**Product**
A cordless, tracked robot that cleans private swimming pools.

**Who it is for**
- Owners of family pools who want no cable in the water and no hose to the pool pump.
- Pool retail chains sell it under their own names. They renegotiate price each season and expect spare parts for years.

**What it must do**
- Clean floor, walls and waterline of pools up to 10 x 5 m and 2.5 m deep.
- Run 2 hours on a charge.
- Clean a strip at least 200 mm wide at 10 m/min or more.
- Hold back dirt down to 0.1 mm.
- Carry 3 litres of debris, up to 3 kg wet.
- Let the owner empty the filter from above, without tools.

**Limits**
- At most 480 mm long, 420 mm wide and 310 mm high.
- At most 10 kg dry.
- Lifted out by one hand while still full of water: 150 N on the handle.

**Environment and safety**
- Chlorinated or salt water, and storage in full sun.
- IP68 at 2.5 m, also when a robot at 60 °C goes into water at 20 °C.
- No more than 30 V d.c. in the water, charging included.
- A 12 mm test finger must not reach the pump.

**Service**
- Tracks, brush and filters can be changed without opening any sealed electronics.

**Volume and cost**
- 10,000 a year.
- A mid-priced product: cost matters in every piece, but leaks and returns cost more.

**Our means**
- Our own moulding, machining, sheet metal and assembly, with regular suppliers for castings, rubber, foam, turned and headed parts, electronics, motors and battery packs.

## Design

## What the pool asks

The floor is 50 m² and the walls are 30 m x 2.5 m = 75 m². At the brief's minimum, 0.2 m x 10 m/min x 120 min covers 240 m², nearly two passes. That leaves room for an imperfect path.

Three load cases size the structure:
- **Lifting out:** 150 N on the handle.
- **Pressure on dry spaces:** 0.25 bar from 2.5 m of water, plus 1.01 x 40/333 = 0.12 bar as warm air cools. Together 0.37 bar.
- **Climbing:** the robot must be almost weightless in water, and something must press it to the wall.

## Where the dry space goes

| Choice | Alternative | Why it loses |
|---|---|---|
| One sealed block in a flooded hull | Seal the whole hull | 258 x 300 x 120 mm displaces 9.3 litres before tracks and shell add theirs. At the 10 kg limit it floats. |
| One sealed block | A can for each motor, battery and board | Still three shaft seals, plus sealed leads between the cans |
| Two rows of seven cells, 10 Ah | One row, 5 Ah | 127 Wh / 85 W = 1.5 h |
| Seven cells in series | Eight | Charges at 33.6 V, over the limit |
| Filter ahead of the pump | Pump ahead of the filter | Leaves and grit would meet blades that run about 1 mm from their duct |
| Motors behind the front axle, geared to it | Motors on the front axle | The brush fills that space, back to 16 mm behind the axle and up to 84 mm |

The block holds two gearmotors back to back, the battery, the board and an upright pump motor. A 3 mm gasket cord in a 2.3 mm groove is squeezed 23%, under 18 screws. The gearmotors lie on ribs and are held down by the cover, so they need no screws through the wet wall.

## Water through the robot

Water enters a slot 160 x 20 mm behind the brush. It lifts a rubber flap, passes a coarse and then a fine basket, and leaves through a hood in the lid. The meshes are 150 and 60 µm, with about 430 and 535 cm² of open window. Each mesh lies inside its frame, so the flow presses it on.

The impeller is 66 mm across with 39 mm pitch. At 2,800 rpm it sweeps 5.9 l/s without slip; I expect about 4.4 l/s, or 16 m³/h, still to be tested. Through the hood's mouth of some 2,420 mm² that is 1.82 m/s, and 4.4 kg/s x 1.82 m/s = 8.0 N of thrust.

The mouth leans 20° to the rear. On a wall, with a friction of 0.6, tracks and jet give 8.0 x (0.6 cos 20° + sin 20°) = 7.2 N upward. The weight under water is estimated at 4.1 N. Two foam floats high at the rear, a foam bulkhead in the nose and two 0.2 kg steel bars low down set that weight.

## Tracks and brush from two motors

The tracks steer by their difference in speed. Each motor turns a 24-tooth gear, an equal step gear, and a 15-tooth pinion inside a 50-tooth ring in the front wheel. 100 rpm becomes 30 rpm. With 39 track teeth of 9.83 mm to a turn, that is 11.5 m/min.

The left ring also drives the brush through 14 teeth, at 107 rpm. Its fin tips move at 28 m/min, so they scrub and don't just roll. Only one side drives it; a drive from both would lock the tracks together.

| Axis | Needs | Has |
|---|---|---|
| Left wheel | 2 N x 0.061 m for climbing, plus 0.7 N m for the brush = 0.8 N m, before friction in the track | 2 N m rated, 5 peak |
| Right wheel | 0.12 N m for climbing | the same |
| Brush | 0.2 N m, estimated | from the left wheel |
| Impeller | 0.17 N m, estimated | 0.18 N m rated, 0.3 peak |

At 5 N m the pinion carries 1.5 N m / 0.015 m = 100 N. Over 7 mm of tooth, 100 / (7 x 2 x 0.29) = 25 MPa at peak, against acetal's 60 or so at yield; at the rated 2 N m it is 10, against some 20 in fatigue. The gearmotors' own bearings carry the gear load, so their supplier must confirm it.

Wheels run on plastic bushes lubricated by the pool. Flanges on the wheels stop the tracks walking outward.

## Handle and lid

The handle's carrier is screwed to the chassis, so the lift bypasses the shell. With a straight pull, each ear of the handle takes 75 N at 11 mm: 825 / 51 mm³ = 16 MPa in ASA. Fingers have 28 mm behind the grip. The lid opens 100° and the baskets lift straight out.

## Materials and processes

At 10,000 a year moulds pay for nearly every plastic piece, so shapes carry draft and even walls.

| Pieces | Material | Process and what it asks |
|---|---|---|
| Chassis | ABS | Moulded; slides for the side and rear holes |
| Shell, lid, handle and its carrier, track frames, side covers | ASA, for the sun | Moulded |
| Sealed block, battery clamp | PC-ABS V0, around lithium cells | Moulded; the tub's seal seats are then bored in line with the motor pilots |
| Wheels, gears, discs, brush ends | Acetal | Moulded, teeth along the draw |
| Wheel and brush bushes | HDPE | Moulded |
| Tracks, stalk | TPU | Moulded; tracks endless |
| Brush mat; core | TPE; PVC | Moulded with an open seam; sawn tube |
| Baskets, cover, flow guide; impeller | PP; PP-GF30 | Moulded |
| Throat lip | TPE | Moulded onto the fine basket, its hole 0.3 mm tighter than the throat all round |
| Gasket, flaps, suction strip | EPDM | Pressed |
| Pump flange | Aluminium 6061 | Turned and anodised; leads motor heat into the water |
| Pins, water electrodes; ballast | Stainless 316 | Cold headed; sawn and drilled |
| Floats, bulkhead | Closed-cell foam | Moulded |
| Main board | FR4 | Four layers |

Bought parts are the motors, battery pack, lip seals, O-rings, glands, relief valve, button, charge socket, aerial, meshes, screws and other small hardware.

## Leads

Battery, motor and electrode leads stay inside the block. Only those of the button, charge socket and aerial leave it, through three glands on top. No two sockets on the board are alike. The aerial stands in the stalk at the front corner.

## Assembly and service

1. Fit pump motor, glands and board to the block's cover; fit gearmotors and battery in the tub. Plug in, close, and leak-test.
2. Add impeller, flow guide and floats, and screw the block into the chassis.
3. Fit stalk, bulkhead and handle carrier, then the track frames, brush and gears.
4. Push each track on with both its wheels; fit discs and side covers.
5. Screw down the shell, drop in the baskets, and pin the lid.

A track comes off after one snapped cover and two screws. The brush mat unbuttons by hand.

## Check against the brief

| Target | Verdict |
|---|---|
| 10 x 5 m pool, floor | Met on coverage; path to be tested |
| Walls and waterline | To be tested: 7.2 N against 4.1 N, both estimates; debris that weighs more than 3.1 N under water, such as much sand, would stop the climb, as would 0.32 litres of the nose's displacement lifted out at the waterline; that volume has to be worked out, and the jet made stronger if it is more. The software must take walls and waterline first, with the basket still empty; it isn't in the model yet |
| 2 hours | Met: 254 Wh / 85 W = 3.0 h |
| 200 mm strip, 10 m/min | Met: 233 mm, 11.5 m/min |
| Dirt of 0.1 mm | To be tested: the mesh stops 0.06 mm, and a soft lip under the fine basket closes the 0.3 mm gap round the inlet's throat, where up to a tenth of the flow could slip past; the gaps of 0.3 to 0.5 mm at the coarse basket's ears and detents, and at the cover's latches, must be closed too |
| 3 litres | Met: 182 x 137 x 127.5 mm, less 0.13 litres for the inlet's chimney and flap, gives 3.05 litres to the brim; baskets 12 mm lower would hold only about 2.8 |
| 3 kg wet | To be tested: 30 N on the cover's latches |
| Emptied from above, no tools | Met |
| 480 x 420 x 310 mm | Met: 435 x 380 x 290 mm |
| 10 kg dry | Not shown: specified at 9 kg, but the pieces are still to be added up |
| 150 N on the handle | To be tested: the ears' 16 MPa, about a third of ASA's yield, leaves out an off-centre grip and repeated lifts; a forward pull puts some 230 N on each rear screw of the carrier, whose hold must be calculated |
| Chlorine, salt and sun | To be tested: acetal in chlorine, the 301 steel cross pins and aluminium flange in salt, the chassis's bare ABS rear wall in sun; what fails changes material |
| IP68, 0.37 bar | To be tested, after a sum for the bending of flat walls and flange |
| 30 V | Met: 7 x 4.2 = 29.4 V on charge, if the charger keeps within 2% |
| 12 mm finger | Met: 9.6 mm at the outlet, under 6 mm at the intake |
| Wear parts without opening electronics | Met |
| Mid price | Not costed; some 36 moulds weigh on it, so quotes come first |
| Spare parts for years | Open: motor, battery and seal suppliers must commit |

Three weak spots stay open. The pump motor runs close to its rating; above 0.18 N m measured, it needs a larger motor or a flatter impeller. A new battery means opening the block and repeating the leak test; we must ask the buyer who would do that. The tracks have no brake, so only gearbox drag holds them when the motors stop; if the robot rolls on a sloping deck, the gearmotors need one.

design.py (build123d, millimetres) builds the pieces and their assembly, and ends with product, the parts list, where each made piece names the folder of its shop programs. Its other words: bodies: what moves as one, the first standing still; joins: how the copies of a body hold; joints: a tree, each at 0 in the pose drawn; after: joints that move first; holds_by: the pair that keeps a setting, or hand, or load; stops: copies that meet at the end of a range; couples: gears, screws, belts and cables; cables: drawn only; order: each copy with the way it comes from, and how far; show: about six seconds of the product at work; comes_out: pulls right out; limbs: a latch, tab or flap that bends as part of its piece; carries: the load of its use; yearly: how many are made in a year; spec: the ratings, loads, sizes and flows of such a product; drives: what moves each axis; tools: tool points with their payload. Part 1 of 3:

FILE: design.py
"""Cordless tracked pool cleaner. x across (plus is its left), y to the rear from the front axle, z up from the floor."""
import functools
import math
from itertools import accumulate, pairwise

from build123d import *


# Tracks
AXLE_Z = 67
BAND_R, BAND, RIB_H = 63, 4, 4
TRACK_IN, TRACK_OUT = 142, 180
TRACK_RIBS = 50
WHEEL_TEETH, TRACK_TEETH = 39, 2 * TRACK_RIBS
PITCH_R = BAND_R - BAND / 2  # the band bends about its middle, so its teeth have one pitch there
TRACK_PITCH = 2 * math.pi * PITCH_R / WHEEL_TEETH
WHEELBASE = (TRACK_TEETH - WHEEL_TEETH) * TRACK_PITCH / 2
WHEEL_R = BAND_R - BAND
LUG_H, LUG_END, STRETCH = 3.5, 174.5, 0.4  # the track's inner teeth, and how far the wheels' teeth stretch it
FRAME_IN, FRAME_OUT, FRAME_R = 129, 141, 62
COVER_IN, COVER_OUT, COVER_R, PANEL_R = 180.5, 190, 58.5, 24.5

# Gears
MODULE, BACKLASH = 2, 0.4
RING_TEETH, PINION_TEETH, BRUSH_TEETH, GEAR_TEETH = 50, 15, 14, 24
RING_RATIO, BRUSH_RATIO = RING_TEETH / PINION_TEETH, RING_TEETH / BRUSH_TEETH
PINION_WAY = MODULE * (RING_TEETH - PINION_TEETH) / 2
DRIVE_ANGLE, BRUSH_ANGLE = -15, 224


def polar(r, degrees):
    return r * math.cos(math.radians(degrees)), r * math.sin(math.radians(degrees))


STEP_AT = polar(PINION_WAY, DRIVE_ANGLE)  # places on a side, from the front axle
MOTOR_AT = polar(PINION_WAY + MODULE * GEAR_TEETH, DRIVE_ANGLE)
MOTOR_Y, MOTOR_Z = MOTOR_AT[0], AXLE_Z + MOTOR_AT[1]
BRUSH_AT = polar(MODULE * (RING_TEETH - BRUSH_TEETH) / 2, BRUSH_ANGLE)

# Inside a track side, in distances from the robot's middle
GEAR_IN, GEAR_OUT, PINION_IN, PINION_OUT = 133, 141, 142.7, 150
WHEEL_IN, WHEEL_WEB, WHEEL_FLANGE, WHEEL_OUT, SPOKES = 143, 151, 175, 178, 5
AXLE_D, AXLE_END, BUSH_D, BUSH_FOOT, DISC_D = 16.4, 174.5, 22, 142, 30
PIN_D, PIN_IN, PIN_SEAT, PIN_BOSS = 8, 121, 148.6, 13
FRAME_SCREWS, FRAME_BOSS, AXLE_RIBS = [(16, 38), (53, -41), (90, 42), (255, 42), (305, -32)], 136, (90, 180, 285)
FRAME_PLAY = (0.4, 0.0025)  # each way along a screw's slot, and more for each mm from the gear pin
GEAR_HUB, GEAR_WEB = 16, 3.5
STAND, STAND_TOP, STAND_VENTS, AIR_D = (112, 232, -54.5, 54.5), 168, [(172, -47.5), (172, 47.5)], 4
CLIPS, CLIP_W, CLIP_T, BARB = [(x, y) for x in (130, 214) for y in (-34, 34)], 16, 2, 0.8

# Brush; its fins reach down to the plane on which the tracks stand
BRUSH_L, BRUSH_R, BRUSH_POSE = 234, 42, 161
PINION_TURN = BRUSH_ANGLE * (1 - BRUSH_RATIO) - BRUSH_POSE  # puts its teeth in mesh
CORE_D, CORE_WALL, SKIN = 46, 2, 2
FIN_ROWS, FINS, FIN_PITCH, FIN_W, FIN_ROOT, FIN_TIP = 18, 9, 27, 18, 2, 1.5
MAT_TAB, MAT_GAP, FLOOD_D = (10, 3.5), 0.6, 3
FLOOD_HOLES = [(-4, FIN_PITCH * (k - 3.5)) for k in (0, 2, 4, 6)]  # beside the seam, at every other tab
MAT_PLUGS, MAT_PLUG_D = [(-4, 103), *((4, z) for z in (103, 54, 0, -54, -103))], 5
END_HOLES, END_HOLE_D, END_HOLE_R = 6, 5, 15.5  # the core floods and drains through its adapters, however it stands
HOLDER_IN, HOLDER_D = 122, 52
BRUSH_END, BRUSH_PLAY, BRUSH_SEAT, JOURNAL_D, JOURNAL_END, HEX, HEX_DEEP, KEY_W, KEY_L = 120, 0.6, 20, 14, 138, 10, 10, 6, 7

# Shell: half outlines from the middle of the front round to the middle of the rear. The upright band between the two creases runs out at each front corner
WALL, SHELL_WALL = 2.5, 3
SKIRT = [(0, -55.5, 116), (58, -54.5, 116), (97, -53, 116), (124.5, -46, 117), (140, -26, 133), (143.5, -13, 135), (145.5, 4, 137), (146.5, 27, 138), (147, 62, 138),
    (147, 140, 138), (146, 265, 138), (145, 307, 138), (137, 329, 138), (114, 337, 138), (60, 339, 138), (0, 340, 138)]
LOW_CREASE = [(133.5, -12, 163.5), (134.5, 2, 169), (135.5, 24, 173), (136, 60, 176.5),
    (135.5, 140, 182), (134, 255, 190), (132, 290, 192), (123, 310, 194), (103, 319, 194), (55, 323, 195), (0, 324, 195)]
HIGH_CREASE = [(130.5, -14, 173), (131, -2, 186), (132.5, 20, 197.5), (133.5, 54, 202.5),
    (133, 140, 209), (132, 253, 218), (130, 287, 221), (121, 307, 222), (101, 316, 223), (54, 320, 223), (0, 321, 223)]
SHOULDER = [(0, -40, 214), (48, -39.5, 214), (80, -36.5, 214), (98, -28.5, 214), (108.5, -15, 214), (111.5, -6, 214), (114, 6, 217), (116.5, 23, 222), (118, 52, 228),
    (118, 140, 236), (117, 250, 245), (115, 281, 247), (107, 299, 249), (90, 308, 249), (48, 312, 250), (0, 313, 250)]
BAND_TIP = (0.25, 0.26)  # where the creases end, as shares of the way from skirt to shoulder
# The cheeks carry the lid's bevel down round the pocket: their crease on the flank (x, z), and their edge at the pocket (x, y, z)
CHEEK = [((0, 107.5), (0, -52, 113)), ((30, 107.5), (30, -51.8, 113)), ((56, 107.5), (54, -51.2, 113)), ((66, 109.5), (63, -51, 114.8)), ((79, 121.5), (75, -49.6, 128)),
    ((93.5, 137), (86.5, -47.4, 142)), ((101.5, 152), (92.5, -44, 156)), ((107, 173), (94.5, -37.5, 175)), ((110.5, 189.5), (96, -28.5, 192)),
    ((113.5, 202), (97.5, -16.5, 208)), ((115, 212), (99, -2, 221))]
CHEEK_WALL, LEDGE, LEDGE_WALL = 3.3, (97.5, -13, 207.6, 21), 4.2  # the ledge on top of a cheek lies close under the lid's lip: x, y, z, and its fall outward in degrees
HEM = [(-55.5, 94), (-51, 101.5), (-43, 115.5), (-33, 128), (-15, 136.5), (10, 138)]
SEAM = [(-30, 193), (-10, 204), (10, 213), (30, 220), (55, 225), (100, 229.5), (200, 238), (340, 250)]
SEAM_GAP, SEAM_DEEP = 0.5, 1.5  # a shadow line; behind it the lid lies on the deck
POCKET_EDGE, POCKET_BACK = [(62, 113), (92, 148), (99.5, 235)], 8
BAY = [(93, 4.5), (100, 12), (100, 50), (102, 60), (102, 262)]  # the opening under the lid, which passes inside the screw wells
WELLS, WELL_Z, WELL_D = [(108, 38), (104, 276)], 140, 8.8

# Lid: its crown, and the top and the foot of its bevel
CROWN = [(-24, 199), (-14, 211), (0, 222), (16, 234), (34, 242.5), (80, 253), (140, 259), (200, 264.5), (260, 268.5), (340, 270)]
BEVEL_TOP = [(0, -44, 184), (70, -42, 186), (96, -28, 196), (98, -14, 211), (98, 0, 222), (98, 16, 234), (99, 40, 244.5), (101, 140, 259), (99, 243, 267.5),
    (96, 272, 269), (89, 288, 269.5), (75, 295, 269.5), (40, 299, 269.5), (0, 300, 269.5)]
BEVEL_FOOT = [(0, -52, 176), (78, -50, 178), (108, -28, 192), (112, -10, 206), (115, 6, 213.5), (117, 22, 220), (118, 44, 225.5), (119, 140, 235.5),
    (118, 250, 244.5), (115, 281, 247), (107, 299, 249), (90, 308, 249.5), (48, 312, 250), (0, 313, 250)]
LID_EDGE = [(0, -17.5), (33, -17), (42, -13.5), (101, -13), (125, -5)]
HOOD_Y, HOOD_FOOT, HOOD_TOP, HOOD_Z, HOOD_SLANT, HOOD_LEAN, HOOD_BLEND = 206, (39, 44), (25, 23), 280, 20, 12, 2.5
VENTS, VENT_D = [(0, 34), (-95, 21), (95, 21), (0, 292)], 3
THUMB_Y, THUMB = 15, (13, 9)
COLLAR_R, COLLAR_Z = 34.6, 241  # round the flow guide's mouth

# Hinge: two ribs of the lid pass through slots in the shell, and end in heels that meet a stop under its deck
HINGE, HINGE_X, LID_OPEN = (313, 243), 60, 100
KNUCKLE_D, EYE_END, HINGE_PIN, HINGE_HEAD, SLOT_W = 9, 78, 4, 5.2, 4
HEEL_REACH, HEEL_RISE, HEEL_W, STOP = (31, 45), 6.5, 13.6, (263.5, 287)
STOP_GUSSET = [(263.5, 242), (263.5, 232), (312, 192), (320.6, 192), (319.7, 200), (319.3, 212), (317.8, 222), (315.7, 230), (310.8, 245.5)]

# Lid's catches: triangular tabs that lie against the pocket's wall, and the beads on that wall which hold them
CATCH_X, CATCH_T, CATCH_Z, CATCH_Y, CATCH_GRIP = 95.9, 1.2, 201.8, -12.5, 0.65
CATCH_SIDE, CATCH_TIP, CATCH_ROOT, CATCH_BEND = [(-13, 224), (-12.7, 196.5), (8, 224)], 1.6, 208.3, 6

# The gussets under the lid's lip
GUSSET_X, GUSSET = 45, [(-11, 228), (-10, 207), (-8, 205), (-5, 205), (7, 212), (9, 212), (9.5, 228)]

# Handle and stalk
HANDLE_FRONT = [(-44, 141.5), (-41.5, 158), (-36, 173)]
HANDLE_SPLIT, HANDLE_BACK, HANDLE_Z, HANDLE_WALL = -32, -20, 158, 2.2
HANDLE_SCREW_X, HANDLE_RIBS, EAR_X, EAR_H, EAR_T = 50, (149, 164), 103, 15, 4.5
HANDLE_VENTS = [(25, 160.5), (75, 152.5)]  # air leaves by the upper ones, water by the lower
POCKET_FEET, POCKET_FOOT_Z = [(45, -35), (45, -14)], 93
STALK_AT, STALK_D, STALK_LEAN, SPIGOT_D, SPIGOT_L = (-120.5, -47, 115), 22, 8, 15, 12
STALK_ROWS = [(-4, 11, -11, 11), (16, 11, -11.5, 11.5), (32, 11, -12, 11.5), (46, 10.2, -12, 11), (56, 8.4, -10, 10), (62, 5.6, -5.5, 8.5),
    (65.5, 2.2, 1, 6.3)]  # height, half width, front, rear
FACET_AT, FACET_R = (0, 62, 20), 75  # the crowned face that slants back to its tip

# Chassis
FLOOR_Z, HULL, HULL_DRAFT, DECK_Z, RIM_Z = 14, 3, 0.55, 85, 140.5
HULL_OUT = [(-54, 150), (-52, DECK_Z), (-7, DECK_Z), (19.6, 59.5), (20.2, FLOOR_Z), (312, FLOOR_Z), (320, 24), (322.5, 150)]
HULL_TOP = [(-80, 93), (-50, 93), (-43, 108), (-32, 126), (-13, 135.5), (-9, RIM_Z), (380, RIM_Z)]
RIM_T, RIM_GAP = 2.7, 0.05  # the shell's sloping skirt is screwed down onto the rim, and the pump's suction holds it there
BULKHEAD = {-6.9: [(126.7, 87.6), (127.2, 140.2), (139.7, 140.2), (131.1, 166), (128.1, 180.5), (113.9, 202.4)],
    7: [(126.9, 75.2), (127.5, 139.9), (141.9, 139.9), (132.1, 169), (129.2, 190), (116.4, 208.7)]}
LEAD_AT, LEAD_D = (-107, 90), 3.2
THROAT, THROAT_TOP = (-80, 80, 22.6, 42.4), 96.5
MOUNTS = [(102, 128), (102, 240)]
DRAINS, CABLE_RIBS, CABLE_AT = (222, 304), (110, 185), (121.5, 119)
FLAP_L, FLAP_FREE, FLAP_STRIP, FLAP_T, FLAP_HINGE = 168, 31.5, 3.5, 2, (4, 1)  # widths from the plugs; the hinge's width and thickness
PLUG_X, PLUG_D, DRAIN_AHEAD = (-70, 0, 70), 4, 18
STRIP_Y, STRIP_L = 52, 230
BUTTON_X, SOCKET_X, BUTTON_Z, BUTTON_D, BUTTON_L, PLUG_L, REAR_RIBS = 17, -17, 112, 16, 27, 24, (-112, -40, 40, 112)
SOCKET_THREAD, SOCKET_TAIL = 10, 16  # M12 charging socket, mounted from behind by its M16 thread
BALLAST, BALLAST_AT, BALLAST_PITCH = (25, 85, 12), (100, 184, 30), 56

# Sealed block
BLOCK = [(97.5, 59), (97.5, 103), (83, 103), (83, 268)]
BLOCK_WALL, BLOCK_FLAT, BLOCK_Z, JOINT_Z, FLANGE_W, FLANGE_T, BLOCK_TOP = 3, 4, 20, 72, 14, 4, 92
GROOVE_AT, GROOVE_W, GROOVE_DEEP, CORD = 3.7, 3.8, 2.3, 3
RIM_SCREWS = [(0, 49), (52, 49), (104, 52.5), (104, 109.5), (93, 148), (93, 188), (93, 228), (88, 273), (43, 278), (0, 278)]
BEAD_W, RIM_BOSS = 7.5, 10  # a bead under the groove keeps the flange whole
TOWER, TOWER_TOP, PUMP_Y = (-81, 81, 171, 243), 146, 209
FLOOR_RIB, MOTOR_RIB_Y, CEILING_RIB, CEILING_RIBS = 18, 107, 5, (-60, -30, 0, 30, 60)  # against the water's pressure at 2.5 m
MOTOR_FACE, GEARBOX, GEARBOX_L, CAN_D, CAN_L, MOTOR_FEET = 96.5, 40, 24, 34, 46, [(15, 15), (-15, -15)]
SADDLES, CRADLE_X = (-15, 15), 39  # ribs under and over a gearbox, from its middle; a rib under the can
PUMP_D, PUMP_L, PUMP_HOLES, PUMP_TAPPED = 57, 58, [polar(19, 45 + 90 * k) for k in range(4)], 11
PUMP_FACE = TOWER_TOP - BLOCK_WALL
PUMP_FLANGE, PUMP_NECK, PUMP_BOSS = (60, 7), (48, 4.5), 22  # diameters, and heights from the motor's face
PUMP_GROOVE = (53.4, 1.5)  # for an O-ring 48 x 2
SHAFT_D, SHAFT_FLAT, SHAFT_L, SHAFT_TAPPED, FLAT_L = 8, 7, 26.5, 9, 12
CROSS_PIN, CROSS_PIN_AT = (3, 16), 15.5
SEAL_D, SEAL_AT, SEAL_END, PILOT_D, PILOT_L = 16, 4.5, 11.8, 13, 4  # from a motor's face: seal 8 x 16 x 7, and the motor's spigot
SEAT_D = SEAL_D - 0.04  # bored in one set-up with the spigot's pilot
SCREW_GROOVE, CONTACT_GROOVE = (6.6, 0.8), (7.9, 1.15)  # for O-rings 4 x 1 and 4 x 1.5
PACK, PACK_Y, PACK_FOOT_Y = (160, 80, 46), 211, 50
CELL, CELL_PITCH = (22, 71), 22.5  # 7S2P of 21700 cells in holders, over their sleeve
PAD, PAD_SQUEEZED = (28, 60, 4), 2.7
CONTACTS, CONTACT_Z, CONTACT_FLATS, CONTACT_T, STUD_D, STUD_L = [(25, 138)], 15, 11, 2.5, 4, 10
CONTACT_BOSS, BARREL_AT = 25, 7.2
BOARD, BOARD_Y, BOARD_Z, BOARD_T = (110, 100), 116, 80.6, 1.6
BOARD_HOLES = [(x, y) for x in (-50, 50) for y in (-45, 45)]
SOCKETS = {"battery": (0, 42), "charge": (-22, 42), "water": (22, 42), "pump": (-45, 22), "button": (45, 22), "left": (45, -4), "right": (-45, -4)}  # from the board's middle
GLANDS, GLAND_D, GLAND_WALL, VALVE_AT = {"button": (62, 209), "charge": (-62, 222), "aerial": (-62, 194)}, 12.5, 2, (0, 256)  # PG7
FLOAT_X, FLOAT_Y, FLOAT, FLOAT_AHEAD, BLADE = 64, 260, (62, 56, 92), 14, (30, 2.6, 16)

# Pump
IMPELLER_D, HUB_D, BLADES, BLADE_ARC, BLADE_PITCH, BLADE_T, BLADE_EDGE = 66, 15, 3, 84, 39, 2.2, 0.6
GUIDE_Z, GUIDE_TOP, GUIDE_POSTS, VANES, GUARD_BARS = 162, 247, [(38, -22), (38, 22)], 8, 30
GUARD_RINGS = [(5, 18), (21, 8)]  # radius and depth; with the vanes they leave no opening over 10 in the outlet

# Filter baskets
BASKET, BASKET_TOP, BASKET_WALL, MESH = (-98, 98, 14, 165), 226, 2, 0.3
BASKETS = {"fine": (0, BLOCK_TOP, 1.36), "coarse": (2.4, THROAT_TOP, 1.8)}  # set in by, floor, draft
THROAT_LIP = (4.6, 1)  # its reach outside the throat's bore, and its thickness
CHIMNEY_TOP, CHIMNEY_BACK, INLET_PLUG_Y, LATCH_Y = 118, 57.5, 27, 89.5
GRIP, GRIP_LIP, GRIP_FOOT = (90, 18, 20.5), 7, 1  # length, width and height; the lip that fingers hook under, and the step below it
EAR_Y, BASKET_EAR, DETENT_X, DETENT_W, DETENT_Z = 128, (30, 3), 70, 12, 223

# Holes for thread-forming screws: pilot, clearance, boss
BIG, MID, SMALL = (3.2, 4.5, 8.4), (2.7, 3.8, 7), (2.2, 3.2, 6)


def tan(degrees):
    return math.tan(math.radians(degrees))


def both(half):
    """A whole outline from its left half."""
    return [*half, *((-p[0], *p[1:]) for p in half[::-1] if p[0])]


def outline(points, z=0.0, radius=0):
    """A polygon at height z; radius is one for all corners, or one for each."""
    face = Face(Wire.make_polygon([(x, y, z) for x, y in points]))
    for (x, y), r in zip(points, radius if isinstance(radius, list) else [radius] * len(points)):
        if r:
            face = face.fillet_2d(r, [face.vertices().sort_by_distance((x, y, z))[0]])
    return face.outer_wire()


def grown(points, by):
    """An anticlockwise polygon with its sides moved outward."""
    out = []
    for a, b, c in zip(points[-1:] + points[:-1], points, points[1:] + points[:1]):
        m, n = (Vector(q[1] - p[1], p[0] - q[0]).normalized() for p, q in ((a, b), (b, c)))
        way = (m + n) * (by / (1 + m.dot(n)))
        out.append((b[0] + way.X, b[1] + way.Y))
    return out


def ruled(*wires):
    return Solid.make_loft(wires, ruled=True)


def block(x0, x1, y0, y1, z0, z1, r=0, draft=1):
    """A box with round corners that has these sizes at z0 and narrows by its draft toward z1."""
    corners, lean = [(x0, y0), (x1, y0), (x1, y1), (x0, y1)], abs(z1 - z0) * tan(draft)
    return ruled(outline(corners, z0, r), outline(grown(corners, -lean), z1, r and max(r - lean, 0.3)))


def peg(d, z0, z1, at=(0, 0), draft=0.75):
    """A round boss or hole of diameter d at z0 that narrows by its draft toward z1."""
    plane, h = Plane((*at, z0), z_dir=(0, 0, 1 if z1 > z0 else -1)), abs(z1 - z0)
    return Solid.make_cone(d / 2, d / 2 - h * tan(draft), h, plane) if draft else Solid.make_cylinder(d / 2, h, plane)


def pilot(size, z0, z1, at=(0, 0)):
    """The hole for a thread-forming screw, from its mouth at z0."""
    return peg(size[0] + 0.1, z0, z1, at, 0.5)


def lead_in(d, z, way, at=(0, 0)):
    """A chamfer at the mouth z of a bore that runs up (1) or down (-1)."""
    return peg(d + 1.2, z, z + way * 0.9, at, 45)


def turned(profile):
    """A body of revolution about z from (radius, z) corners."""
    return Solid.revolve(Face(Wire.make_polygon([(r, 0, z) for r, z in profile])), 360, Axis.Z)


def stadium(r, z, w=WHEELBASE):
    """The outline of a track side, at radius r from both axles, or of a slot whose centres are w apart."""
    return Wire([
        Edge.make_line((0, -r, z), (w, -r, z)), Edge.make_three_point_arc((w, -r, z), (w + r, 0, z), (w, r, z)),
        Edge.make_line((w, r, z), (0, r, z)), Edge.make_three_point_arc((0, r, z), (-r, 0, z), (0, -r, z))])


def across(edges, half=200):
    """A side outline, drawn in y and z, run across the whole width."""
    return Solid.extrude(Face(Wire(edges)).moved(Location((-half, 0, 0))), (2 * half, 0, 0))


def under(curve, by=0.0):
    """All that lies under a smooth side line, sunk by so much square to itself."""
    line = Edge.make_spline([(0, y, z) for y, z in curve])
    spots = [(k / 16) ** 1.8 for k in range(17)]
    line = Edge.make_spline([line.position_at(t) - Vector(1, 0, 0).cross(line.tangent_at(t)) * by for t in spots])
    a, b = line @ 0, line @ 1
    corners = [b, (0, 420, b.Z), (0, 420, 0), (0, -120, 0), (0, -120, a.Z - 40), a]
    return across([line, *(Edge.make_line(p, q) for p, q in zip(corners, corners[1:]))])


def pace(rings):
    """Distances along rows of points that run side by side."""
    return [0, *accumulate(sum((r[k + 1] - r[k]).length for r in rings) / len(rings) for k in range(len(rings[0]) - 1))]


def banded(rings, breaks):
    """A body ruled between smooth curves through rings of points, in panels that end at the points numbered in breaks and at their twins."""
    rings = [[*ring, ring[0]] for ring in rings]
    run, last, hoops = pace(rings), len(rings[0]) - 1, []
    for ring in rings:
        whole = Edge.make_spline(ring, [(ring[1].X / run[1], 0, 0)] * 2, parameters=run, scale=False).geom_adaptor()
        hoops.append([Edge.make_spline(ring[a:b + 1], [Vector(whole.DN(run[k], 1)) for k in (a, b)], parameters=run[a:b + 1], scale=False)
            for a, b in pairwise(sorted({0, last, *breaks, *(last - k for k in breaks)}))])
    panels = [Face.make_surface_from_curves(a, b) for low, high in pairwise(hoops) for a, b in zip(low, high)]
    return Solid(Shell([Face(Wire(hoops[0])), *panels, Face(Wire(hoops[-1]))])).fix()


def sunk(rings, by):
    """Rings of points moved into the body that they enclose."""
    out = []
    for k, ring in enumerate(rings):
        row = []
        for i, p in enumerate(ring):
            a, b = p - ring[i - 1], ring[(i + 1) % len(ring)] - p
            along = a.normalized() * b.length + b.normalized() * a.length
            normals = [along.cross(rings[j + 1][i] - rings[j][i]).normalized() for j in (k - 1, k) if 0 <= j < len(rings) - 1]
            way = sum(normals, Vector()).normalized()
            row.append(p - way * (by / way.dot(normals[0])))
        out.append(row)
    return out


@functools.cache
def shell_body(depth=0.0):
    """The shell's flanks, or a surface so deep under them: one face round the front, and three bands behind it."""
    tip, mirrored = len(SKIRT) - len(LOW_CREASE) - 1, lambda p: Vector(-p.X, p.Y, p.Z)
    creases = [[tuple(Vector(p) + (Vector(q) - Vector(p)) * share) for p, q in zip(SKIRT[:tip + 1], SHOULDER)] + crease
        for share, crease in zip(BAND_TIP, (LOW_CREASE, HIGH_CREASE))]
    skirt, low, high, top = sunk([[Vector(p) for p in both(ring)] for ring in (SKIRT, *creases, SHOULDER)], depth)
    for ring, share in zip((low, high), BAND_TIP):
        ring[:tip + 1] = [p + (q - p) * share for p, q in zip(skirt[:tip + 1], top)]
        ring[-tip] = mirrored(ring[tip])
    foot = [p + (q - p) * ((80 - p.Z) / (q.Z - p.Z)) for p, q in zip(skirt, low)]
    roof = [Vector(p.X * 0.8, 150 + (p.Y - 150) * 0.8, 275) for p in top]

    # All bands leave the front face flush with it
    run, rise = pace([foot, top]), top[tip] - foot[tip]
    slope = lambda ring: (ring[tip + 1] - ring[tip - 1]) / (run[tip + 1] - run[tip - 1])
    ways = {"foot": slope(foot), "top": slope(top), "roof": slope(roof)}
    for name, ring in (("low", low), ("high", high)):
        way = ways["foot"] + (ways["top"] - ways["foot"]) * ((ring[tip] - foot[tip]).length / rise.length)
        ways[name] = way + rise * (((ring[tip + 1] - ring[tip]).Z / (run[tip + 1] - run[tip]) - way.Z) / rise.Z)
    rings = {"foot": foot, "low": low, "high": high, "top": top, "roof": roof}
    front = {name: Edge.make_spline(rings[name][-tip:] + rings[name][:tip + 1], [-mirrored(ways[name]), ways[name]],
        parameters=[-s for s in run[tip:0:-1]] + run[:tip + 1], scale=False) for name in ("foot", "top", "roof")}
    rear = {name: Edge.make_spline(ring[tip:1 - tip], [ways[name], -mirrored(ways[name])], parameters=run[tip:1 - tip], scale=False) for name, ring in rings.items()}
    faces = [Face.make_surface_from_curves(a, b) for edges in (front, rear) for a, b in pairwise(edges.values())]
    return Solid(Shell([*faces, *(Face(Wire([front[name], rear[name]])) for name in ("foot", "roof"))])).fix()


@functools.cache
def cheek_recess():
    """What the cheeks take off the front of the flanks; its floor lies inside the pocket's mouth."""
    creases, edges = both([crease for crease, _ in CHEEK]), both([edge for _, edge in CHEEK])
    creases, edges = (row[len(CHEEK):] + row[:len(CHEEK)] for row in (creases, [Vector(p) for p in edges]))
    creases = [min((hit for hit, _ in shell_body().find_intersection_points(Axis((x, -100, z), (0, 1, 0)))), key=lambda p: p.Y) for x, z in creases]
    wide = [p + (p - q) * 0.8 for p, q in zip(creases, edges)]
    narrow = [q + (q - p).normalized() * 2.5 for p, q in zip(creases, edges)]
    wide, narrow = ([*ring, Vector(ring[-1].X, ring[-1].Y, 245)] for ring in (wide, narrow))
    rings = [[Vector(p.X, -90, p.Z) for p in wide], wide, narrow, [Vector(p.X * 0.85, -41 + (p.Z - 113) * 0.38, p.Z + 4) for p in narrow]]
    run = pace([creases, edges])
    return ruled(*(Wire([Edge.make_spline(ring, parameters=run), *Wire.make_polygon([ring[-1], top, (-top.X, top.Y, top.Z), ring[0]], close=False).edges()])
        for *ring, top in rings))


def deck(depth=0.0):
    """All that lies under the shell's deck, or so deep under it; in front it rises to the ledges of the cheeks."""
    x, y, z, fall = LEDGE
    z -= depth and depth + LEDGE_WALL - SHELL_WALL
    ledge = both([(x - 5, z + 5 * tan(fall)), (x + 30, z - 30 * tan(fall)), (x + 30, 150)])
    return under(SEAM, depth) + ruled(*(Wire.make_polygon([(a, end, h + (end - y) * tan(1.5)) for a, h in ledge]) for end in (-70, POCKET_BACK)))


@functools.cache
def shell_solid(depth=0.0):
    """The shell's outside, or a surface so deep under it."""
    return (shell_body(depth) & deck(depth)) - cheek_recess().translate((0, depth * CHEEK_WALL / SHELL_WALL, 0))


@functools.cache
def lid_body(depth=0.0):
    """The lid's skin, or a surface so deep under it, run on below the seam."""
    foot, top = sunk([[Vector(p) for p in both(r)] for r in (BEVEL_FOOT, BEVEL_TOP)], depth)
    high = [p + (q - p) * 1.5 for p, q in zip(foot, top)]
    floor, roof = [Vector(p.X * 1.08, 150 + (p.Y - 150) * 1.06, 150) for p in foot], [Vector(p.X * 0.9, 150 + (p.Y - 150) * 0.9, 290) for p in high]
    return banded([floor, foot, high, roof], (2, 6, 8, 11)) & under(CROWN, depth)


def hem_cut(by=0.0):
    """All that lies under the shell's hem."""
    line = [(0, y + by, z - by) for y, z in HEM]
    corners = [line[-1], (0, 420, line[-1][2]), (0, 420, 0), (0, -120, 0), (0, -120, line[0][2]), line[0]]
    return across([Edge.make_spline(line, tangents=[(0, 1, 0.7), (0, 1, 0)]), *(Edge.make_line(p, q) for p, q in zip(corners, corners[1:]))])


def pocket_outline(corners, by, y):
    return Plane.XZ.offset(-y) * outline(grown(both(corners), by), 0, [10 + by, 40 + by, 0, 0, 40 + by, 10 + by])


def pocket_room(by, y0, y1, draft=1, blend=0):
    """The handle pocket, grown by so much, from y0 back to y1, where its draft has narrowed it."""
    room = ruled(*(pocket_outline(POCKET_EDGE, by - (y - HANDLE_SPLIT) * tan(draft), y) for y in (y0, y1)))
    return room.fillet(blend, [e for e in room.faces().sort_by(Axis.Y)[-1].edges() if e.center().Z < POCKET_EDGE[-1][1] - 5]) if blend else room


def oval(x, y, z, a, b):
    """An ellipse at height z, a to each side and b to front and rear."""
    return Wire([Edge.make_spline([(x + a * u, y + b * v, z) for u, v in (polar(1, 90 + 22.5 * k) for k in range(16))], periodic=True,
        parameters=list(range(17)))])


def hood_body(depth=0.0):
    return ruled(oval(0, HOOD_Y, 256, HOOD_FOOT[0] - depth, HOOD_FOOT[1] - depth), oval(0, HOOD_Y + HOOD_LEAN, 296, HOOD_TOP[0] - depth, HOOD_TOP[1] - depth))


def stalk_room(by=0.0):
    """The scoop in the shell's corner in which the stalk stands."""
    return ruled(oval(STALK_AT[0], STALK_AT[1] + 1, 75, 12.5 + by, 12.6 + by), oval(STALK_AT[0], STALK_AT[1] + 4.5, 215, 14.5 + by, 18.5 + by))


def pairs(points):
    """Places on the left, and their twins on the right."""
    return [(way * x, y) for x, y in points for way in (1, -1)]


def sideways(points, x0, x1):
    """A side outline, drawn in y and z, from x0 to x1."""
    return Solid.extrude(Face(Wire.make_polygon([(x0, y, z) for y, z in points])), (x1 - x0, 0, 0))


def crosswise(points, way, y0, y1):
    """A front outline, drawn in x and z, on the left (1) or the right (-1), from y0 to y1."""
    return Solid.extrude(Face(Wire.make_polygon([(way * x, y0, z) for x, z in points])), (0, y1 - y0, 0))


def along_x(shape, way, y, z):
    """Lays a feature that is drawn along z across the robot, to the left (1) or the right (-1)."""
    return shape.moved(side(way, (y, z - AXLE_Z)))


def along_y(shape, x, z):
    """Lays a feature that is drawn along z toward the rear."""
    return shape.moved(Pos(x, 0, z) * Rot(-90, 0, 0))


def slab(x0, x1, y0, y1, z0, z1):
    return Solid.make_box(abs(x1 - x0), abs(y1 - y0), abs(z1 - z0), Plane((min(x0, x1), min(y0, y1), min(z0, z1))))


def gear_face(teeth, z, thinner=BACKLASH / 2, tip=1.0, root=1.25):
    """Involute teeth of 20 degrees, with a tooth on +x."""
    r = MODULE * teeth / 2
    base, high, low = r * math.cos(math.radians(20)), r + tip * MODULE, r - root * MODULE
    involute = lambda a: math.tan(a) - a
    half = lambda q: math.degrees((math.pi * MODULE / 2 - thinner) / 2 / r + involute(math.radians(20)) - involute(math.acos(min(base / q, 1))))
    start, edges = max(base, low), []
    for k in range(teeth):
        at = lambda q, way, k=k: (*polar(q, 360 * k / teeth + way * half(q)), z)
        for way in (-1, 1):
            edges.append(Edge.make_three_point_arc(at(start, way), at((start + high) / 2, way), at(high, way)))
            if start > low:
                edges.append(Edge.make_line(at(low, way), at(start, way)))
        edges += [Edge.make_line(at(high, -1), at(high, 1)), Edge.make_line(at(low, 1), at(low, -1, k + 1))]
    return Face(Wire(edges))


def flatted(z0, z1, play=0.0, draft=0):
    """The end of a motor's shaft, 8 with a flat at 7; with play and draft, the socket for it."""
    return peg(SHAFT_D + play, z1, z0, draft=-draft) - block(SHAFT_FLAT - SHAFT_D / 2 + play / 2, SHAFT_D, -SHAFT_D, SHAFT_D, z1, z0, draft=draft)


def side(way, at=(0, 0), turn=0):
    """Where a piece of the left (1) or right (-1) side stands: its z points outward from the middle, its x to the rear."""
    return Plane((0, at[0], AXLE_Z + at[1]), x_dir=(0, 1, 0), z_dir=(way, 0, 0)).location * Rot(0, 0, way * turn)


def round_track(count, r):
    """Places at radius r that lie evenly along the middle of the band, from its front tip; x points outward."""
    places, quarter, w = [], math.pi * PITCH_R / 2, WHEELBASE
    for k in range(count):
        s = (k * (2 * w + 4 * quarter) / count + quarter) % (2 * w + 4 * quarter)
        rear, s = divmod(s, w + 2 * quarter)
        angle, run = 90 + 90 * min(s / quarter, 2) + 180 * rear, max(s - 2 * quarter, 0)
        places.append(Pos(w - run if rear else run, 0) * Rot(0, 0, angle) * Pos(r, 0))
    return places


def cover_body(depth=0.0):
    """The side cover's dome, or a surface so deep under it."""
    with BuildPart() as dome:
        with BuildSketch(Plane.XZ) as half:
            with BuildLine():
                rim, top = COVER_R - depth, COVER_OUT - depth
                Polyline((PANEL_R + 2, top), (0, top), (0, COVER_IN - depth), (rim, COVER_IN - depth))
                ThreePointArc((rim, COVER_IN - depth), (rim - 1.6, COVER_IN + 3 - depth * 0.85), (rim - 5, COVER_IN + 4.6 - depth * 0.95))
                ThreePointArc((rim - 5, COVER_IN + 4.6 - depth * 0.95), ((rim + PANEL_R - 3) / 2, top - 1.1), (PANEL_R + 2, top))
            make_face()
        end = Solid.revolve(half.sketch.face(), 180, Axis.Z)
        add([end.rotate(Axis.Z, 90), end.rotate(Axis.Z, -90).translate((WHEELBASE, 0, 0))])
        add([Solid.extrude(half.sketch.face().rotate(Axis.Z, a), (WHEELBASE, 0, 0)) for a in (90, -90)])
    return dome.part


# ---- Track sides: these pieces are drawn along z, which points outward from the robot's middle


def make_track():
    with BuildPart() as track:
        with BuildSketch(Plane.XY.offset(TRACK_IN)):
            with Locations(*round_track(TRACK_RIBS, BAND_R)):
                Polygon((-1, -3.7), (RIB_H + 1, -1.4), (RIB_H + 1, 1.4), (-1, 3.7), align=None)
        extrude(amount=TRACK_OUT - TRACK_IN)
        add(ruled(stadium(BAND_R + 1.5, TRACK_IN), stadium(AXLE_Z, TRACK_IN + 2), stadium(AXLE_Z, TRACK_OUT - 4), stadium(BAND_R + 0.5, TRACK_OUT)),
            mode=Mode.INTERSECT)
        with BuildSketch(Plane.XY.offset(TRACK_IN)):
            add(Face(stadium(BAND_R, 0), [stadium(WHEEL_R, 0)]))
        extrude(amount=TRACK_OUT - TRACK_IN)
        with BuildSketch(Plane.XY.offset(TRACK_IN)):  # teeth for the wheels, whose ends run against the wheels' flanges
            with Locations(*round_track(TRACK_TEETH, WHEEL_R)):
                Polygon((1, -3.1), (1, 3.1), (-LUG_H, 1.8), (-LUG_H, -1.8), align=None)
        extrude(amount=LUG_END - TRACK_IN)
    return track.part


def make_side_cover():
    with BuildPart() as cover:
        add(cover_body())
        add(cover_body(WALL + 0.3), mode=Mode.SUBTRACT)
        add(ruled(stadium(PANEL_R - 0.4, COVER_OUT - 0.9), stadium(PANEL_R + 0.4, COVER_OUT + 0.9)), mode=Mode.SUBTRACT)  # the long oval panel
        top, catch = COVER_OUT - 2, STAND_TOP - WALL - 0.15
        for x, y in CLIPS:  # clips and their stops: one row hooks in square, the other has ramps of 60 degrees that let go when it is prised
            out = math.copysign(1, y)
            hook = [(-CLIP_T, top), (-CLIP_T + 0.4, catch - 4), (-0.4, catch - 4), (BARB, catch - 1.2), (BARB, catch - 0.35 * (y < 0)),
                (0, catch + 0.1 * (y < 0)), (0, STAND_TOP), (BARB + 0.05, COVER_IN - 1), (BARB + 0.2, top)]
            add(sideways([(y + out * a, z) for a, z in hook], x - CLIP_W, x + CLIP_W) & block(x - CLIP_W / 2, x + CLIP_W / 2, y - 5, y + 5, top,
                catch - 4, draft=0.6))
            add([block(x + a - 1, x + a + 1, y - 6, y + 6, top, STAND_TOP, draft=0.6) for a in (-CLIP_W / 2 - 4, CLIP_W / 2 + 4)])
        for x in (0, WHEELBASE):  # rings that rest on the wheel discs
            add(peg(22, top + 0.5, AXLE_END + WALL + 0.1, (x, 0), 0.6) - peg(19.6, AXLE_END, top + 1, (x, 0), 0.6))
    return cover.part


def frame_hollows():
    """What is cored out of a track frame from its inner face."""
    x0, x1, y0, y1 = STAND
    stand = block(x0 + WALL, x1 - WALL, y0 + WALL, y1 - WALL, FRAME_IN - 1, STAND_TOP - WALL, 6)
    return [stand.fillet(WALL / 2, stand.faces().sort_by(Axis.Z)[-1].edges()),
        *(peg(AXLE_D - 5, FRAME_IN - 1, AXLE_END - 17, (x, 0), 0.5) for x in (0, WHEELBASE))]


def frame_slot(at, d, z0, z1, draft=0.75):
    """A peg at a frame screw, drawn out toward the gear pin, which locates the frame: frame and chassis don't shrink alike."""
    way = Vector(at) - Vector(STEP_AT)
    play = FRAME_PLAY[0] + FRAME_PLAY[1] * way.length
    slot = ruled(stadium(d / 2, z0, 2 * play), stadium(d / 2 - abs(z1 - z0) * tan(draft), z1, 2 * play))
    return slot.moved(Plane(at, x_dir=way, z_dir=(0, 0, 1)).location * Pos(-play, 0))


def bush_key(play=0.0):
    """The lug that keeps a brush bush from turning; with play, the notch for it."""
    return block(BRUSH_SEAT / 2 - 1, BRUSH_SEAT / 2 + 1.6 + play, -2 - play, 2 + play, HOLDER_IN, HOLDER_IN + 2 + play)


def make_left_frame():
    """The inner wall of a track side, with the axles and the gears' seats."""
    face, neck = FRAME_IN + HULL, AXLE_END - 14.5
    with BuildPart() as frame:
        add(ruled(stadium(FRAME_R - 0.3, FRAME_IN), stadium(FRAME_R, FRAME_OUT)))
        chamfer(frame.faces().sort_by(Axis.Z)[0].edges(), 1)
        tray = ruled(stadium(FRAME_R - 2.9, face), stadium(FRAME_R - 2.3, FRAME_OUT + 1))
        add(tray.fillet(WALL / 2, tray.faces().sort_by(Axis.Z)[0].edges()), mode=Mode.SUBTRACT)

        # The brush's holder, and in it the seat of the bush
        holder = peg(HOLDER_D - 1, FRAME_IN + 1, HOLDER_IN, BRUSH_AT, 3)
        add(holder.fillet(2, holder.faces().sort_by(Axis.Z)[0].edges()))
        add(peg(HOLDER_D - 7, face + 0.5, HOLDER_IN + WALL, BRUSH_AT, 3), mode=Mode.SUBTRACT)
        add(peg(BRUSH_SEAT + 5.5, HOLDER_IN + 1, face, BRUSH_AT))
        add([peg(BRUSH_SEAT, HOLDER_IN, face, BRUSH_AT, 0), lead_in(BRUSH_SEAT, HOLDER_IN, 1, BRUSH_AT), bush_key(0.15).translate(BRUSH_AT)],
            mode=Mode.SUBTRACT)

        # A stand that carries the cover, and the track between the wheels
        add(block(*STAND, FRAME_IN + 1, STAND_TOP, 8.5))

        # Axles that stand on three ribs and end in four round a screw boss, with lugs that key the bush
        rib = block(AXLE_D / 2 - 2, FRAME_R - 1.5, -1.1, 1.1, face - 0.5, FRAME_OUT - 1)
        add([shape for a in AXLE_RIBS for shape in (rib.rotate(Axis.Z, a), rib.rotate(Axis.Z, 180 - a).translate((WHEELBASE, 0)))])
        for x in (0, WHEELBASE):
            axle = peg(AXLE_D, face, AXLE_END, (x, 0), 0.5)
            add([axle & slab(x - 9, x + 9, -9, 9, face, neck), peg(BIG[2], neck, AXLE_END, (x, 0), 0.5)])
            add([axle & block(x - a, x + a, -b, b, neck, AXLE_END, draft=0.5) for a, b in ((1.2, 9), (9, 1.2))])
            add(block(x - 1.5, x + 1.5, -11, 11, face, BUSH_FOOT + 4, draft=0.5))
            add(pilot(BIG, AXLE_END, neck - 5, (x, 0)), mode=Mode.SUBTRACT)

        # A boss for the gear pin, slotted cups over the chassis's screw bosses, a hole that steadies the motor gear's hub, and the clips' windows
        add([peg(PIN_BOSS, FRAME_IN, PIN_IN, STEP_AT), peg(PIN_BOSS, face, GEAR_IN - 0.2, STEP_AT)])
        add([frame_slot(at, BIG[2] + 4.8, face, FRAME_BOSS + WALL) for at in FRAME_SCREWS])
        add(frame_hollows(), mode=Mode.SUBTRACT)
        add([peg(PIN_D - 0.08, PIN_IN, GEAR_IN, STEP_AT, 0), lead_in(PIN_D, GEAR_IN - 0.2, -1, STEP_AT)], mode=Mode.SUBTRACT)
        for at in FRAME_SCREWS:
            add([frame_slot(at, BIG[2] + 0.4, FRAME_IN, FRAME_BOSS), frame_slot(at, BIG[2] + 1.6, FRAME_IN, FRAME_IN + 0.9, 45),
                frame_slot(at, BIG[1], FRAME_BOSS, FRAME_OUT, 0)], mode=Mode.SUBTRACT)
        with BuildSketch(Plane.XY.offset(FRAME_IN)):
            with Locations(MOTOR_AT):
                Circle(GEAR_HUB / 2 + 0.3)
        extrude(amount=HULL, mode=Mode.SUBTRACT)
        window = CLIP_T + BARB + 0.45
        with BuildSketch(Plane.XY.offset(STAND_TOP)):
            with Locations(*[(x, y - math.copysign(window / 2 - 0.15, y)) for x, y in CLIPS]):
                Rectangle(CLIP_W + 0.6, window)
            with Locations(*STAND_VENTS):  # the stand floods and drains through these
                Circle(AIR_D / 2)
        extrude(amount=-4, mode=Mode.SUBTRACT)
    return frame.part


def make_right_frame():
    with BuildPart() as frame:
        add(make_left_frame().mirror(Plane.XZ))
    return frame.part


def wheel(ring):
    """A spoked wheel whose rim takes the track's teeth, and whose flange keeps them from walking outward."""
    root, step, web = WHEEL_R - LUG_H - 0.3, 360 / WHEEL_TEETH, WHEEL_WEB + HULL
    teeth = [polar(r, 180 + step * (k + 0.5) + a) for k in range(WHEEL_TEETH)
        for r, a in ((root, -2.1), (WHEEL_R + STRETCH, -1.2), (WHEEL_R + STRETCH, 1.2), (root, 2.1))]
    with BuildPart() as part:
        add(peg(2 * (WHEEL_R + STRETCH), WHEEL_FLANGE, WHEEL_OUT, draft=0))
        add(ruled(outline(grown(teeth, -0.22), WHEEL_WEB), outline(teeth, WHEEL_FLANGE)))
        add(peg(2 * root - 0.6, WHEEL_WEB, WHEEL_IN))
        well = peg(2 * root - 5, WHEEL_OUT, web)
        add(well.fillet(HULL / 2, well.faces().sort_by(Axis.Z)[0].edges()), mode=Mode.SUBTRACT)
        if ring:
            add(Solid.extrude(gear_face(RING_TEETH, WHEEL_IN, -BACKLASH / 2, 1.25, 0.75), (0, 0, WHEEL_WEB - WHEEL_IN)), mode=Mode.SUBTRACT)
        else:
            well = peg(2 * root - 6.5, WHEEL_IN, WHEEL_WEB)
            add(well.fillet(HULL / 2, well.faces().sort_by(Axis.Z)[-1].edges()), mode=Mode.SUBTRACT)
        add([peg(BUSH_D + 6, WHEEL_WEB, BUSH_FOOT + 2.2), peg(BUSH_D + 6, web, AXLE_END - 0.3)])
        add([block(BUSH_D / 2, root - 1.5, -1.1, 1.1, web, web + 12, draft=0.6).rotate(Axis.Z, 360 * k / SPOKES) for k in range(SPOKES)])
        with BuildSketch(Plane.XY.offset(WHEEL_WEB)) as windows:
            Circle(root - 11)
            Circle(BUSH_D / 2 + 9, mode=Mode.SUBTRACT)
            with PolarLocations(root / 2, SPOKES):
                Rectangle(root, 12, mode=Mode.SUBTRACT)
            fillet(windows.vertices(), 4)
        extrude(amount=HULL, mode=Mode.SUBTRACT)
        add([peg(BUSH_D + 0.3, BUSH_FOOT, AXLE_END, draft=0.5), lead_in(BUSH_D + 0.3, BUSH_FOOT + 2.2, 1)], mode=Mode.SUBTRACT)
    return part.part


def make_drive_wheel():
    return wheel(True)


def make_idler():
    return wheel(False)


def bush_slot():
    return block(-1.8, 1.8, -11.5, 11.5, BUSH_FOOT - 1, BUSH_FOOT + 4, draft=3.5)


def make_wheel_bush():
    with BuildPart() as bush:
        add([peg(BUSH_D, BUSH_FOOT, AXLE_END - 0.05, draft=0.5), peg(BUSH_D + 6, BUSH_FOOT, BUSH_FOOT + 2)])
        chamfer(bush.faces().sort_by(Axis.Z)[-1].edges(), 0.5)
        add(peg(AXLE_D + 0.1, FRAME_IN + HULL, AXLE_END, draft=0.5), mode=Mode.SUBTRACT)
        add(bush_slot(), mode=Mode.SUBTRACT)
    return bush.part

def make_wheel_disc():
    with BuildPart() as disc:
        add(peg(DISC_D, AXLE_END, AXLE_END + WALL, draft=3))
        chamfer(disc.faces().sort_by(Axis.Z)[-1].edges(), 0.6)
        add([peg(2.6, AXLE_END, AXLE_END - 3, polar(6, a), 2) for a in (45, 225)])  # pegs between the axle's ribs
        add(peg(BIG[1], AXLE_END, AXLE_END + WALL, draft=0), mode=Mode.SUBTRACT)
    return disc.part


def make_motor_gear():  # a slot in its hub takes the shaft's cross pin
    start, end, slot = MOTOR_FACE + SEAL_END + 0.5, MOTOR_FACE + SHAFT_L, CROSS_PIN[0] / 2 + 0.05
    with BuildPart() as gear:
        extrude(gear_face(GEAR_TEETH, GEAR_IN), GEAR_OUT - GEAR_IN, (0, 0, 1))
        add(peg(MODULE * GEAR_TEETH - 10, GEAR_OUT, GEAR_IN + WALL, draft=2), mode=Mode.SUBTRACT)
        add(peg(GEAR_HUB, GEAR_IN, start, draft=0.5))
        add([peg(SHAFT_D + 0.04, end, start, draft=-0.5), lead_in(SHAFT_D + 0.2, start, 1), peg(4.3, end, end + GEAR_WEB, draft=0),
            peg(9.6, GEAR_IN + WALL, end + GEAR_WEB)], mode=Mode.SUBTRACT)
        add(block(-GEAR_HUB, GEAR_HUB, -slot, slot, MOTOR_FACE + CROSS_PIN_AT + slot + 0.3, start, draft=-0.5), mode=Mode.SUBTRACT)
    return gear.part


def make_step_gear():
    with BuildPart() as gear:
        extrude(gear_face(GEAR_TEETH, GEAR_IN), GEAR_OUT - GEAR_IN, (0, 0, 1))
        add(peg(MODULE * (PINION_TEETH + 2) + 0.5, GEAR_OUT, PINION_IN))
        extrude(gear_face(PINION_TEETH, PINION_IN), PINION_OUT - PINION_IN, (0, 0, 1))
        add([peg(MODULE * GEAR_TEETH - 10, GEAR_IN, GEAR_OUT - 1.8, draft=2), peg(MODULE * PINION_TEETH - 9.5, GEAR_IN, PIN_SEAT - 2.7)], mode=Mode.SUBTRACT)
        add(peg(PIN_D + 5, PIN_SEAT - 2, GEAR_IN))
        add([*(peg(PIN_D + 0.2, GEAR_OUT, z, draft=-0.5) for z in (GEAR_IN, PINION_OUT)), peg(PIN_D + 5, PIN_SEAT - 0.2, PINION_OUT, draft=0)],
            mode=Mode.SUBTRACT)
    return gear.part


def pin_profile(d, tip, seat, head, high):
    r = d / 2
    return [(0, tip), (r - 0.4, tip), (r, tip + 0.6), (r, seat), (head / 2, seat), (head / 2, seat + high), (0, seat + high)]


GEAR_PIN = pin_profile(PIN_D, PIN_IN, PIN_SEAT, PIN_D + 4, 1.6)
LID_PIN = pin_profile(HINGE_PIN, HINGE_X - SLOT_W / 2 + 0.2, EYE_END, HINGE_HEAD, 1.2)


def make_gear_pin():  # knurled where it stands in the frame
    with BuildPart() as pin:
        with BuildSketch(Plane.XZ):
            Polygon(*GEAR_PIN, align=None)
        revolve(axis=Axis.Z)
    return pin.part


def make_hinge_pin():  # knurled where it stands in the shell
    with BuildPart() as pin:
        with BuildSketch(Plane.XZ):
            Polygon(*LID_PIN, align=None)
        revolve(axis=Axis.Z)
    return pin.part


# ---- Brush


def fin_places(row):
    """Along the brush; every other row is staggered, and ends in narrow fins."""
    return [FIN_PITCH * (k - (FINS - row % 2) / 2) for k in range(FINS + 1 - row % 2)]


def through_core(shape, y, z):
    """Lays a feature that is drawn along z through the brush's wall at the seam."""
    return shape.moved(Pos(0, y, z) * Rot(0, 90, 0))


def make_brush_mat():
    r, bore, end, (wide, long) = CORE_D / 2, CORE_D / 2 - CORE_WALL, BRUSH_L / 2 - 0.2, MAT_TAB
    fin = Face(outline([(r + SKIN / 2, -FIN_ROOT / 2), (BRUSH_R, -FIN_TIP / 2), (BRUSH_R, FIN_TIP / 2), (r + SKIN / 2, FIN_ROOT / 2)]))
    with BuildPart() as mat:
        with BuildSketch(Plane.XY.rotated((0, 0, 180))):
            Circle(r + SKIN)
            Circle(r, mode=Mode.SUBTRACT)
        extrude(amount=end, both=True)

        # The seam takes the place of one row: tabs on one edge lie in notches of the other
        with BuildSketch(Plane.YZ):
            Rectangle(MAT_GAP, BRUSH_L)
            tabs = [(0, z) for z in fin_places(0)]
            for size, mode in ((MAT_GAP, Mode.ADD), (0, Mode.SUBTRACT)):
                for places, width in ((tabs[1:-1], wide), (tabs[::FINS], FIN_W + 2)):
                    with Locations(*places), Locations((-MAT_GAP / 2, 0)):
                        Rectangle(long + size, width + 2 * size, align=(Align.MIN, Align.CENTER), mode=mode)
        extrude(amount=CORE_D, mode=Mode.SUBTRACT)
        spans = [(row, max(z - FIN_W / 2, -end), min(z + FIN_W / 2, end)) for row in range(FIN_ROWS) for z in fin_places(row)[::1 if row else FINS]]
        add([Solid.extrude(fin, (0, 0, z1 - z0)).moved(Pos(0, 0, z0) * Rot(0, 0, 360 * row / FIN_ROWS)) for row, z0, z1 in spans])

        # Barbed plugs button both edges to the core; those with a hole let it flood
        inside = Solid.make_cylinder(bore, BRUSH_L, Plane.XY.offset(-BRUSH_L / 2))
        for at in FLOOD_HOLES + MAT_PLUGS:
            barb = turned([(0, bore - 3), (MAT_PLUG_D / 2 - 0.4, bore - 3), (MAT_PLUG_D / 2 + 0.6, bore - 1.4), (MAT_PLUG_D / 2 + 0.6, bore), (0, bore)])
            add([through_core(peg(MAT_PLUG_D, bore - 2, r + 0.3, draft=0), *at), through_core(barb, *at) & inside])
        add([through_core(peg(FLOOD_D, bore - 4, r + SKIN, draft=0), *at) for at in FLOOD_HOLES], mode=Mode.SUBTRACT)
    return mat.part


def make_brush_core():
    with BuildPart() as core:
        Cylinder(CORE_D / 2, BRUSH_L)
        Cylinder(CORE_D / 2 - CORE_WALL, BRUSH_L, mode=Mode.SUBTRACT)
        with BuildSketch(Plane.YZ):  # notches for the adapters' keys, and holes for the mat's plugs
            with Locations((0, BRUSH_L / 2), (0, -BRUSH_L / 2)):
                SlotOverall(2 * KEY_L + KEY_W, KEY_W, rotation=90)
            with Locations(*FLOOD_HOLES, *MAT_PLUGS):
                Circle(MAT_PLUG_D / 2)
        extrude(amount=CORE_D, mode=Mode.SUBTRACT)
    return core.part


def hexagon(flats, z0, z1, draft=0):
    corners = [polar(flats / math.sqrt(3), 60 * k) for k in range(6)]
    return ruled(outline(corners, z0), outline(grown(corners, -abs(z1 - z0) * tan(draft)), z1))


def make_brush_adapter():
    end, cup, flange, floor, boss = BRUSH_L / 2, CORE_D / 2 - CORE_WALL - 0.1, CORE_D / 2 + SKIN, BRUSH_END - HEX_DEEP, BIG[2] / 2
    with BuildPart() as adapter:
        with BuildSketch(Plane.XZ):  # a screw boss, a hub, a cup that enters the core, and a flange beside the mat
            Polygon((0, floor - 14), (boss - 0.15, floor - 14), (boss, floor - WALL), (8.1, floor - WALL), (8.3, end + 0.5), (cup - 2.3, end + 0.5),
                (cup - 2, end - 10), (cup - 0.7, end - 10), (cup - 0.1, end - 9), (cup, end), (flange, end), (flange - 0.2, BRUSH_END),
                (0, BRUSH_END), align=None)
        revolve(axis=Axis.Z)
        add([hexagon(HEX + 0.2, BRUSH_END, floor, 0.6), pilot(BIG, floor, floor - 14)], mode=Mode.SUBTRACT)
        add(block(cup - 1, CORE_D / 2 - 0.3, 0.1 - KEY_W / 2, KEY_W / 2 - 0.1, end, end - KEY_L))  # a key in the core's notch
        with Locations((0, 0, BRUSH_END)), PolarLocations(END_HOLE_R, END_HOLES, 180 / END_HOLES):
            Hole(END_HOLE_D / 2, WALL)
    return adapter.part


def make_brush_bush():
    bore, seat, face, end = JOURNAL_D / 2 + 0.3, BRUSH_SEAT / 2 - 0.05, BRUSH_END + BRUSH_PLAY, FRAME_IN + HULL - 2
    with BuildPart() as bush:
        with BuildSketch(Plane.XZ):
            Polygon((bore, face), (seat + 3, face), (seat + 3, HOLDER_IN), (seat, HOLDER_IN), (seat - 0.08, end - 0.6), (seat - 0.5, end), (bore + 0.3, end),
                (bore - 0.1, end - 0.5), align=None)
        revolve(axis=Axis.Z)
        add(bush_key())
    return bush.part


def journal(top):
    """What is pushed in through a bush from outside and screwed into an adapter, so that the brush drops out without it; then the holes for its screw."""
    shoulder, tip = BRUSH_END + 0.2, BRUSH_END - HEX_DEEP
    body = [peg(JOURNAL_D + 2 * (top - FRAME_IN) * tan(0.5), top, shoulder, draft=0.5), hexagon(HEX, shoulder, tip, 0.6)]
    return body, [peg(BIG[2] + 0.1, shoulder + WALL, PINION_OUT, draft=-0.5), peg(BIG[1], shoulder + WALL, tip, draft=-0.5)]


def make_brush_journal():  # its hexagon, not the screw, takes the bush's drag
    body, holes = journal(JOURNAL_END)
    with BuildPart() as part:
        add(body)
        add(holes, mode=Mode.SUBTRACT)
    return part.part


def make_brush_pinion():
    body, holes = journal(PINION_IN)
    with BuildPart() as pinion:
        extrude(gear_face(BRUSH_TEETH, PINION_IN).rotate(Axis.Z, PINION_TURN), PINION_OUT - PINION_IN, (0, 0, 1))
        add(peg(MODULE * BRUSH_TEETH - 9, PINION_OUT, PINION_IN + WALL, draft=2), mode=Mode.SUBTRACT)
        add(body)
        add(holes, mode=Mode.SUBTRACT)
    return pinion.part


# ---- Body: these pieces are drawn where they stand


def throat_body():
    """The outside of the inlet's throat, before its chamfer."""
    x0, x1, y0, y1 = THROAT
    return block(x0 - WALL, x1 + WALL, y0 - WALL, y1 + WALL, FLOOR_Z + HULL - 1, THROAT_TOP, 5.5, 0.75)


def post_hollow(at, top):
    return peg(12, FLOOR_Z - 1, top - 14 - WALL, at, 1)


def posts():
    """The chassis's hollow posts, and their heights."""
    return [(p, WELL_Z) for p in pairs(WELLS)] + [(p, JOINT_Z - FLANGE_T) for p in pairs(MOUNTS)]


def hull_room(corner=0):
    """The inside of the chassis, before anything stands in it, with corners of that radius."""
    inner = grown(HULL_OUT, -HULL)
    inner[0], inner[-1] = (inner[0][0] - 1, 200), (inner[-1][0] + 1, 200)
    room = sideways(inner, -200, 200) & block(-FRAME_IN + 1.6, FRAME_IN - 1.6, -100, 400, 201, FLOOR_Z, draft=HULL_DRAFT)
    return room.fillet(corner, [edge for edge in room.edges() if edge.center().Z < 199]).solid() if corner else room


def side_holes():
    """Holes in each side wall: diameter, y, z."""
    return [(d, y, AXLE_Z + z) for d, (y, z) in [(PIN_BOSS + 0.2, STEP_AT), (GEAR_HUB + 2, MOTOR_AT)]]


def socket_chin():
    """What is cut from the front of the stalk's socket, so that it runs out into the lip."""
    return sideways([(-52.3, DECK_Z - 5), (-52.3, 92), (-58.5, 113), (-70, 113), (-70, DECK_Z - 5)], -FRAME_IN - 1, STALK_AT[0] + 17)


def ballast_screws():
    return pairs([(BALLAST_AT[0], BALLAST_AT[1] + way * BALLAST_PITCH / 2) for way in (1, -1)])


def make_ballast():  # keeps the weight under the floats, and trims the robot to 0.4 kg under water
    with BuildPart() as bar:
        Box(*BALLAST, align=(Align.CENTER, Align.CENTER, Align.MIN))
        with Locations((0, BALLAST_PITCH / 2), (0, -BALLAST_PITCH / 2)):
            Hole(BIG[1] / 2)
    return bar.part


def lead_slot():
    """Down the back of the stalk's socket, so that the aerial's lead drops in with the stalk."""
    x, y, top = STALK_AT
    return block(x - 1.5, x + 2.5, y, y + STALK_D / 2 + 2, DECK_Z + HULL, top, draft=-0.75)


def rear_place(x):
    """On the rear wall, with z pointing out of it."""
    low, high = (Vector(x, y, z) for y, z in HULL_OUT[-2:])
    return Plane(low + (high - low) * ((BUTTON_Z - low.Z) / (high.Z - low.Z)), x_dir=(1, 0, 0), z_dir=(high - low).cross(Vector(1, 0, 0))).location


def rear_hole(x):
    y = rear_place(x).position.Y
    return along_y(peg(BUTTON_D + 0.3, y - HULL - 1, y + 1, draft=0), x, BUTTON_Z)


def stalk_notch():
    """Room for the stalk in the top of the side wall."""
    return peg(STALK_D + 5, STALK_AT[2], RIM_Z, (STALK_AT[0], STALK_AT[1] + 1), -3)


def hull_rim():
    """The flange that closes the gap to the shell; it thins outward."""
    half = [(150, 2 - RIM_Z), (FRAME_IN, RIM_T - RIM_Z)]
    section = [(-150, -RIM_Z), (150, -RIM_Z), *both(half)]
    return along_y(ruled(outline(section, HULL_TOP[-2][0]), outline(section, 400)), 0, 0) & shell_body(SHELL_WALL + RIM_GAP)


def barb_windows():
    """Across the stalk's socket, for the barbs of its spigot."""
    x, y, top = STALK_AT
    return slab(-FRAME_IN, x + 14, y - 3, y + 3, top - SPIGOT_L - 0.2, top - SPIGOT_L + 4.4)


def make_bulkhead():  # shuts the front off from the pump's suction, and floats the nose
    front, rear = BULKHEAD
    with BuildPart() as bulkhead:
        add(ruled(*(Wire.make_polygon([(x, y, z) for x, z in both(half)]) for y, half in BULKHEAD.items())))
        add(pocket_room(WALL - 0.4, front - 10, POCKET_BACK + WALL - 0.4, blend=8 + WALL - 0.4), mode=Mode.SUBTRACT)
        notch = block(-LEAD_D / 2, LEAD_D / 2, -LEAD_D / 2, 30, rear + 1, front - 1, 1.5, -0.75)  # drops over the aerial's lead
        add(along_y(notch, *LEAD_AT), mode=Mode.SUBTRACT)
    return bulkhead.part
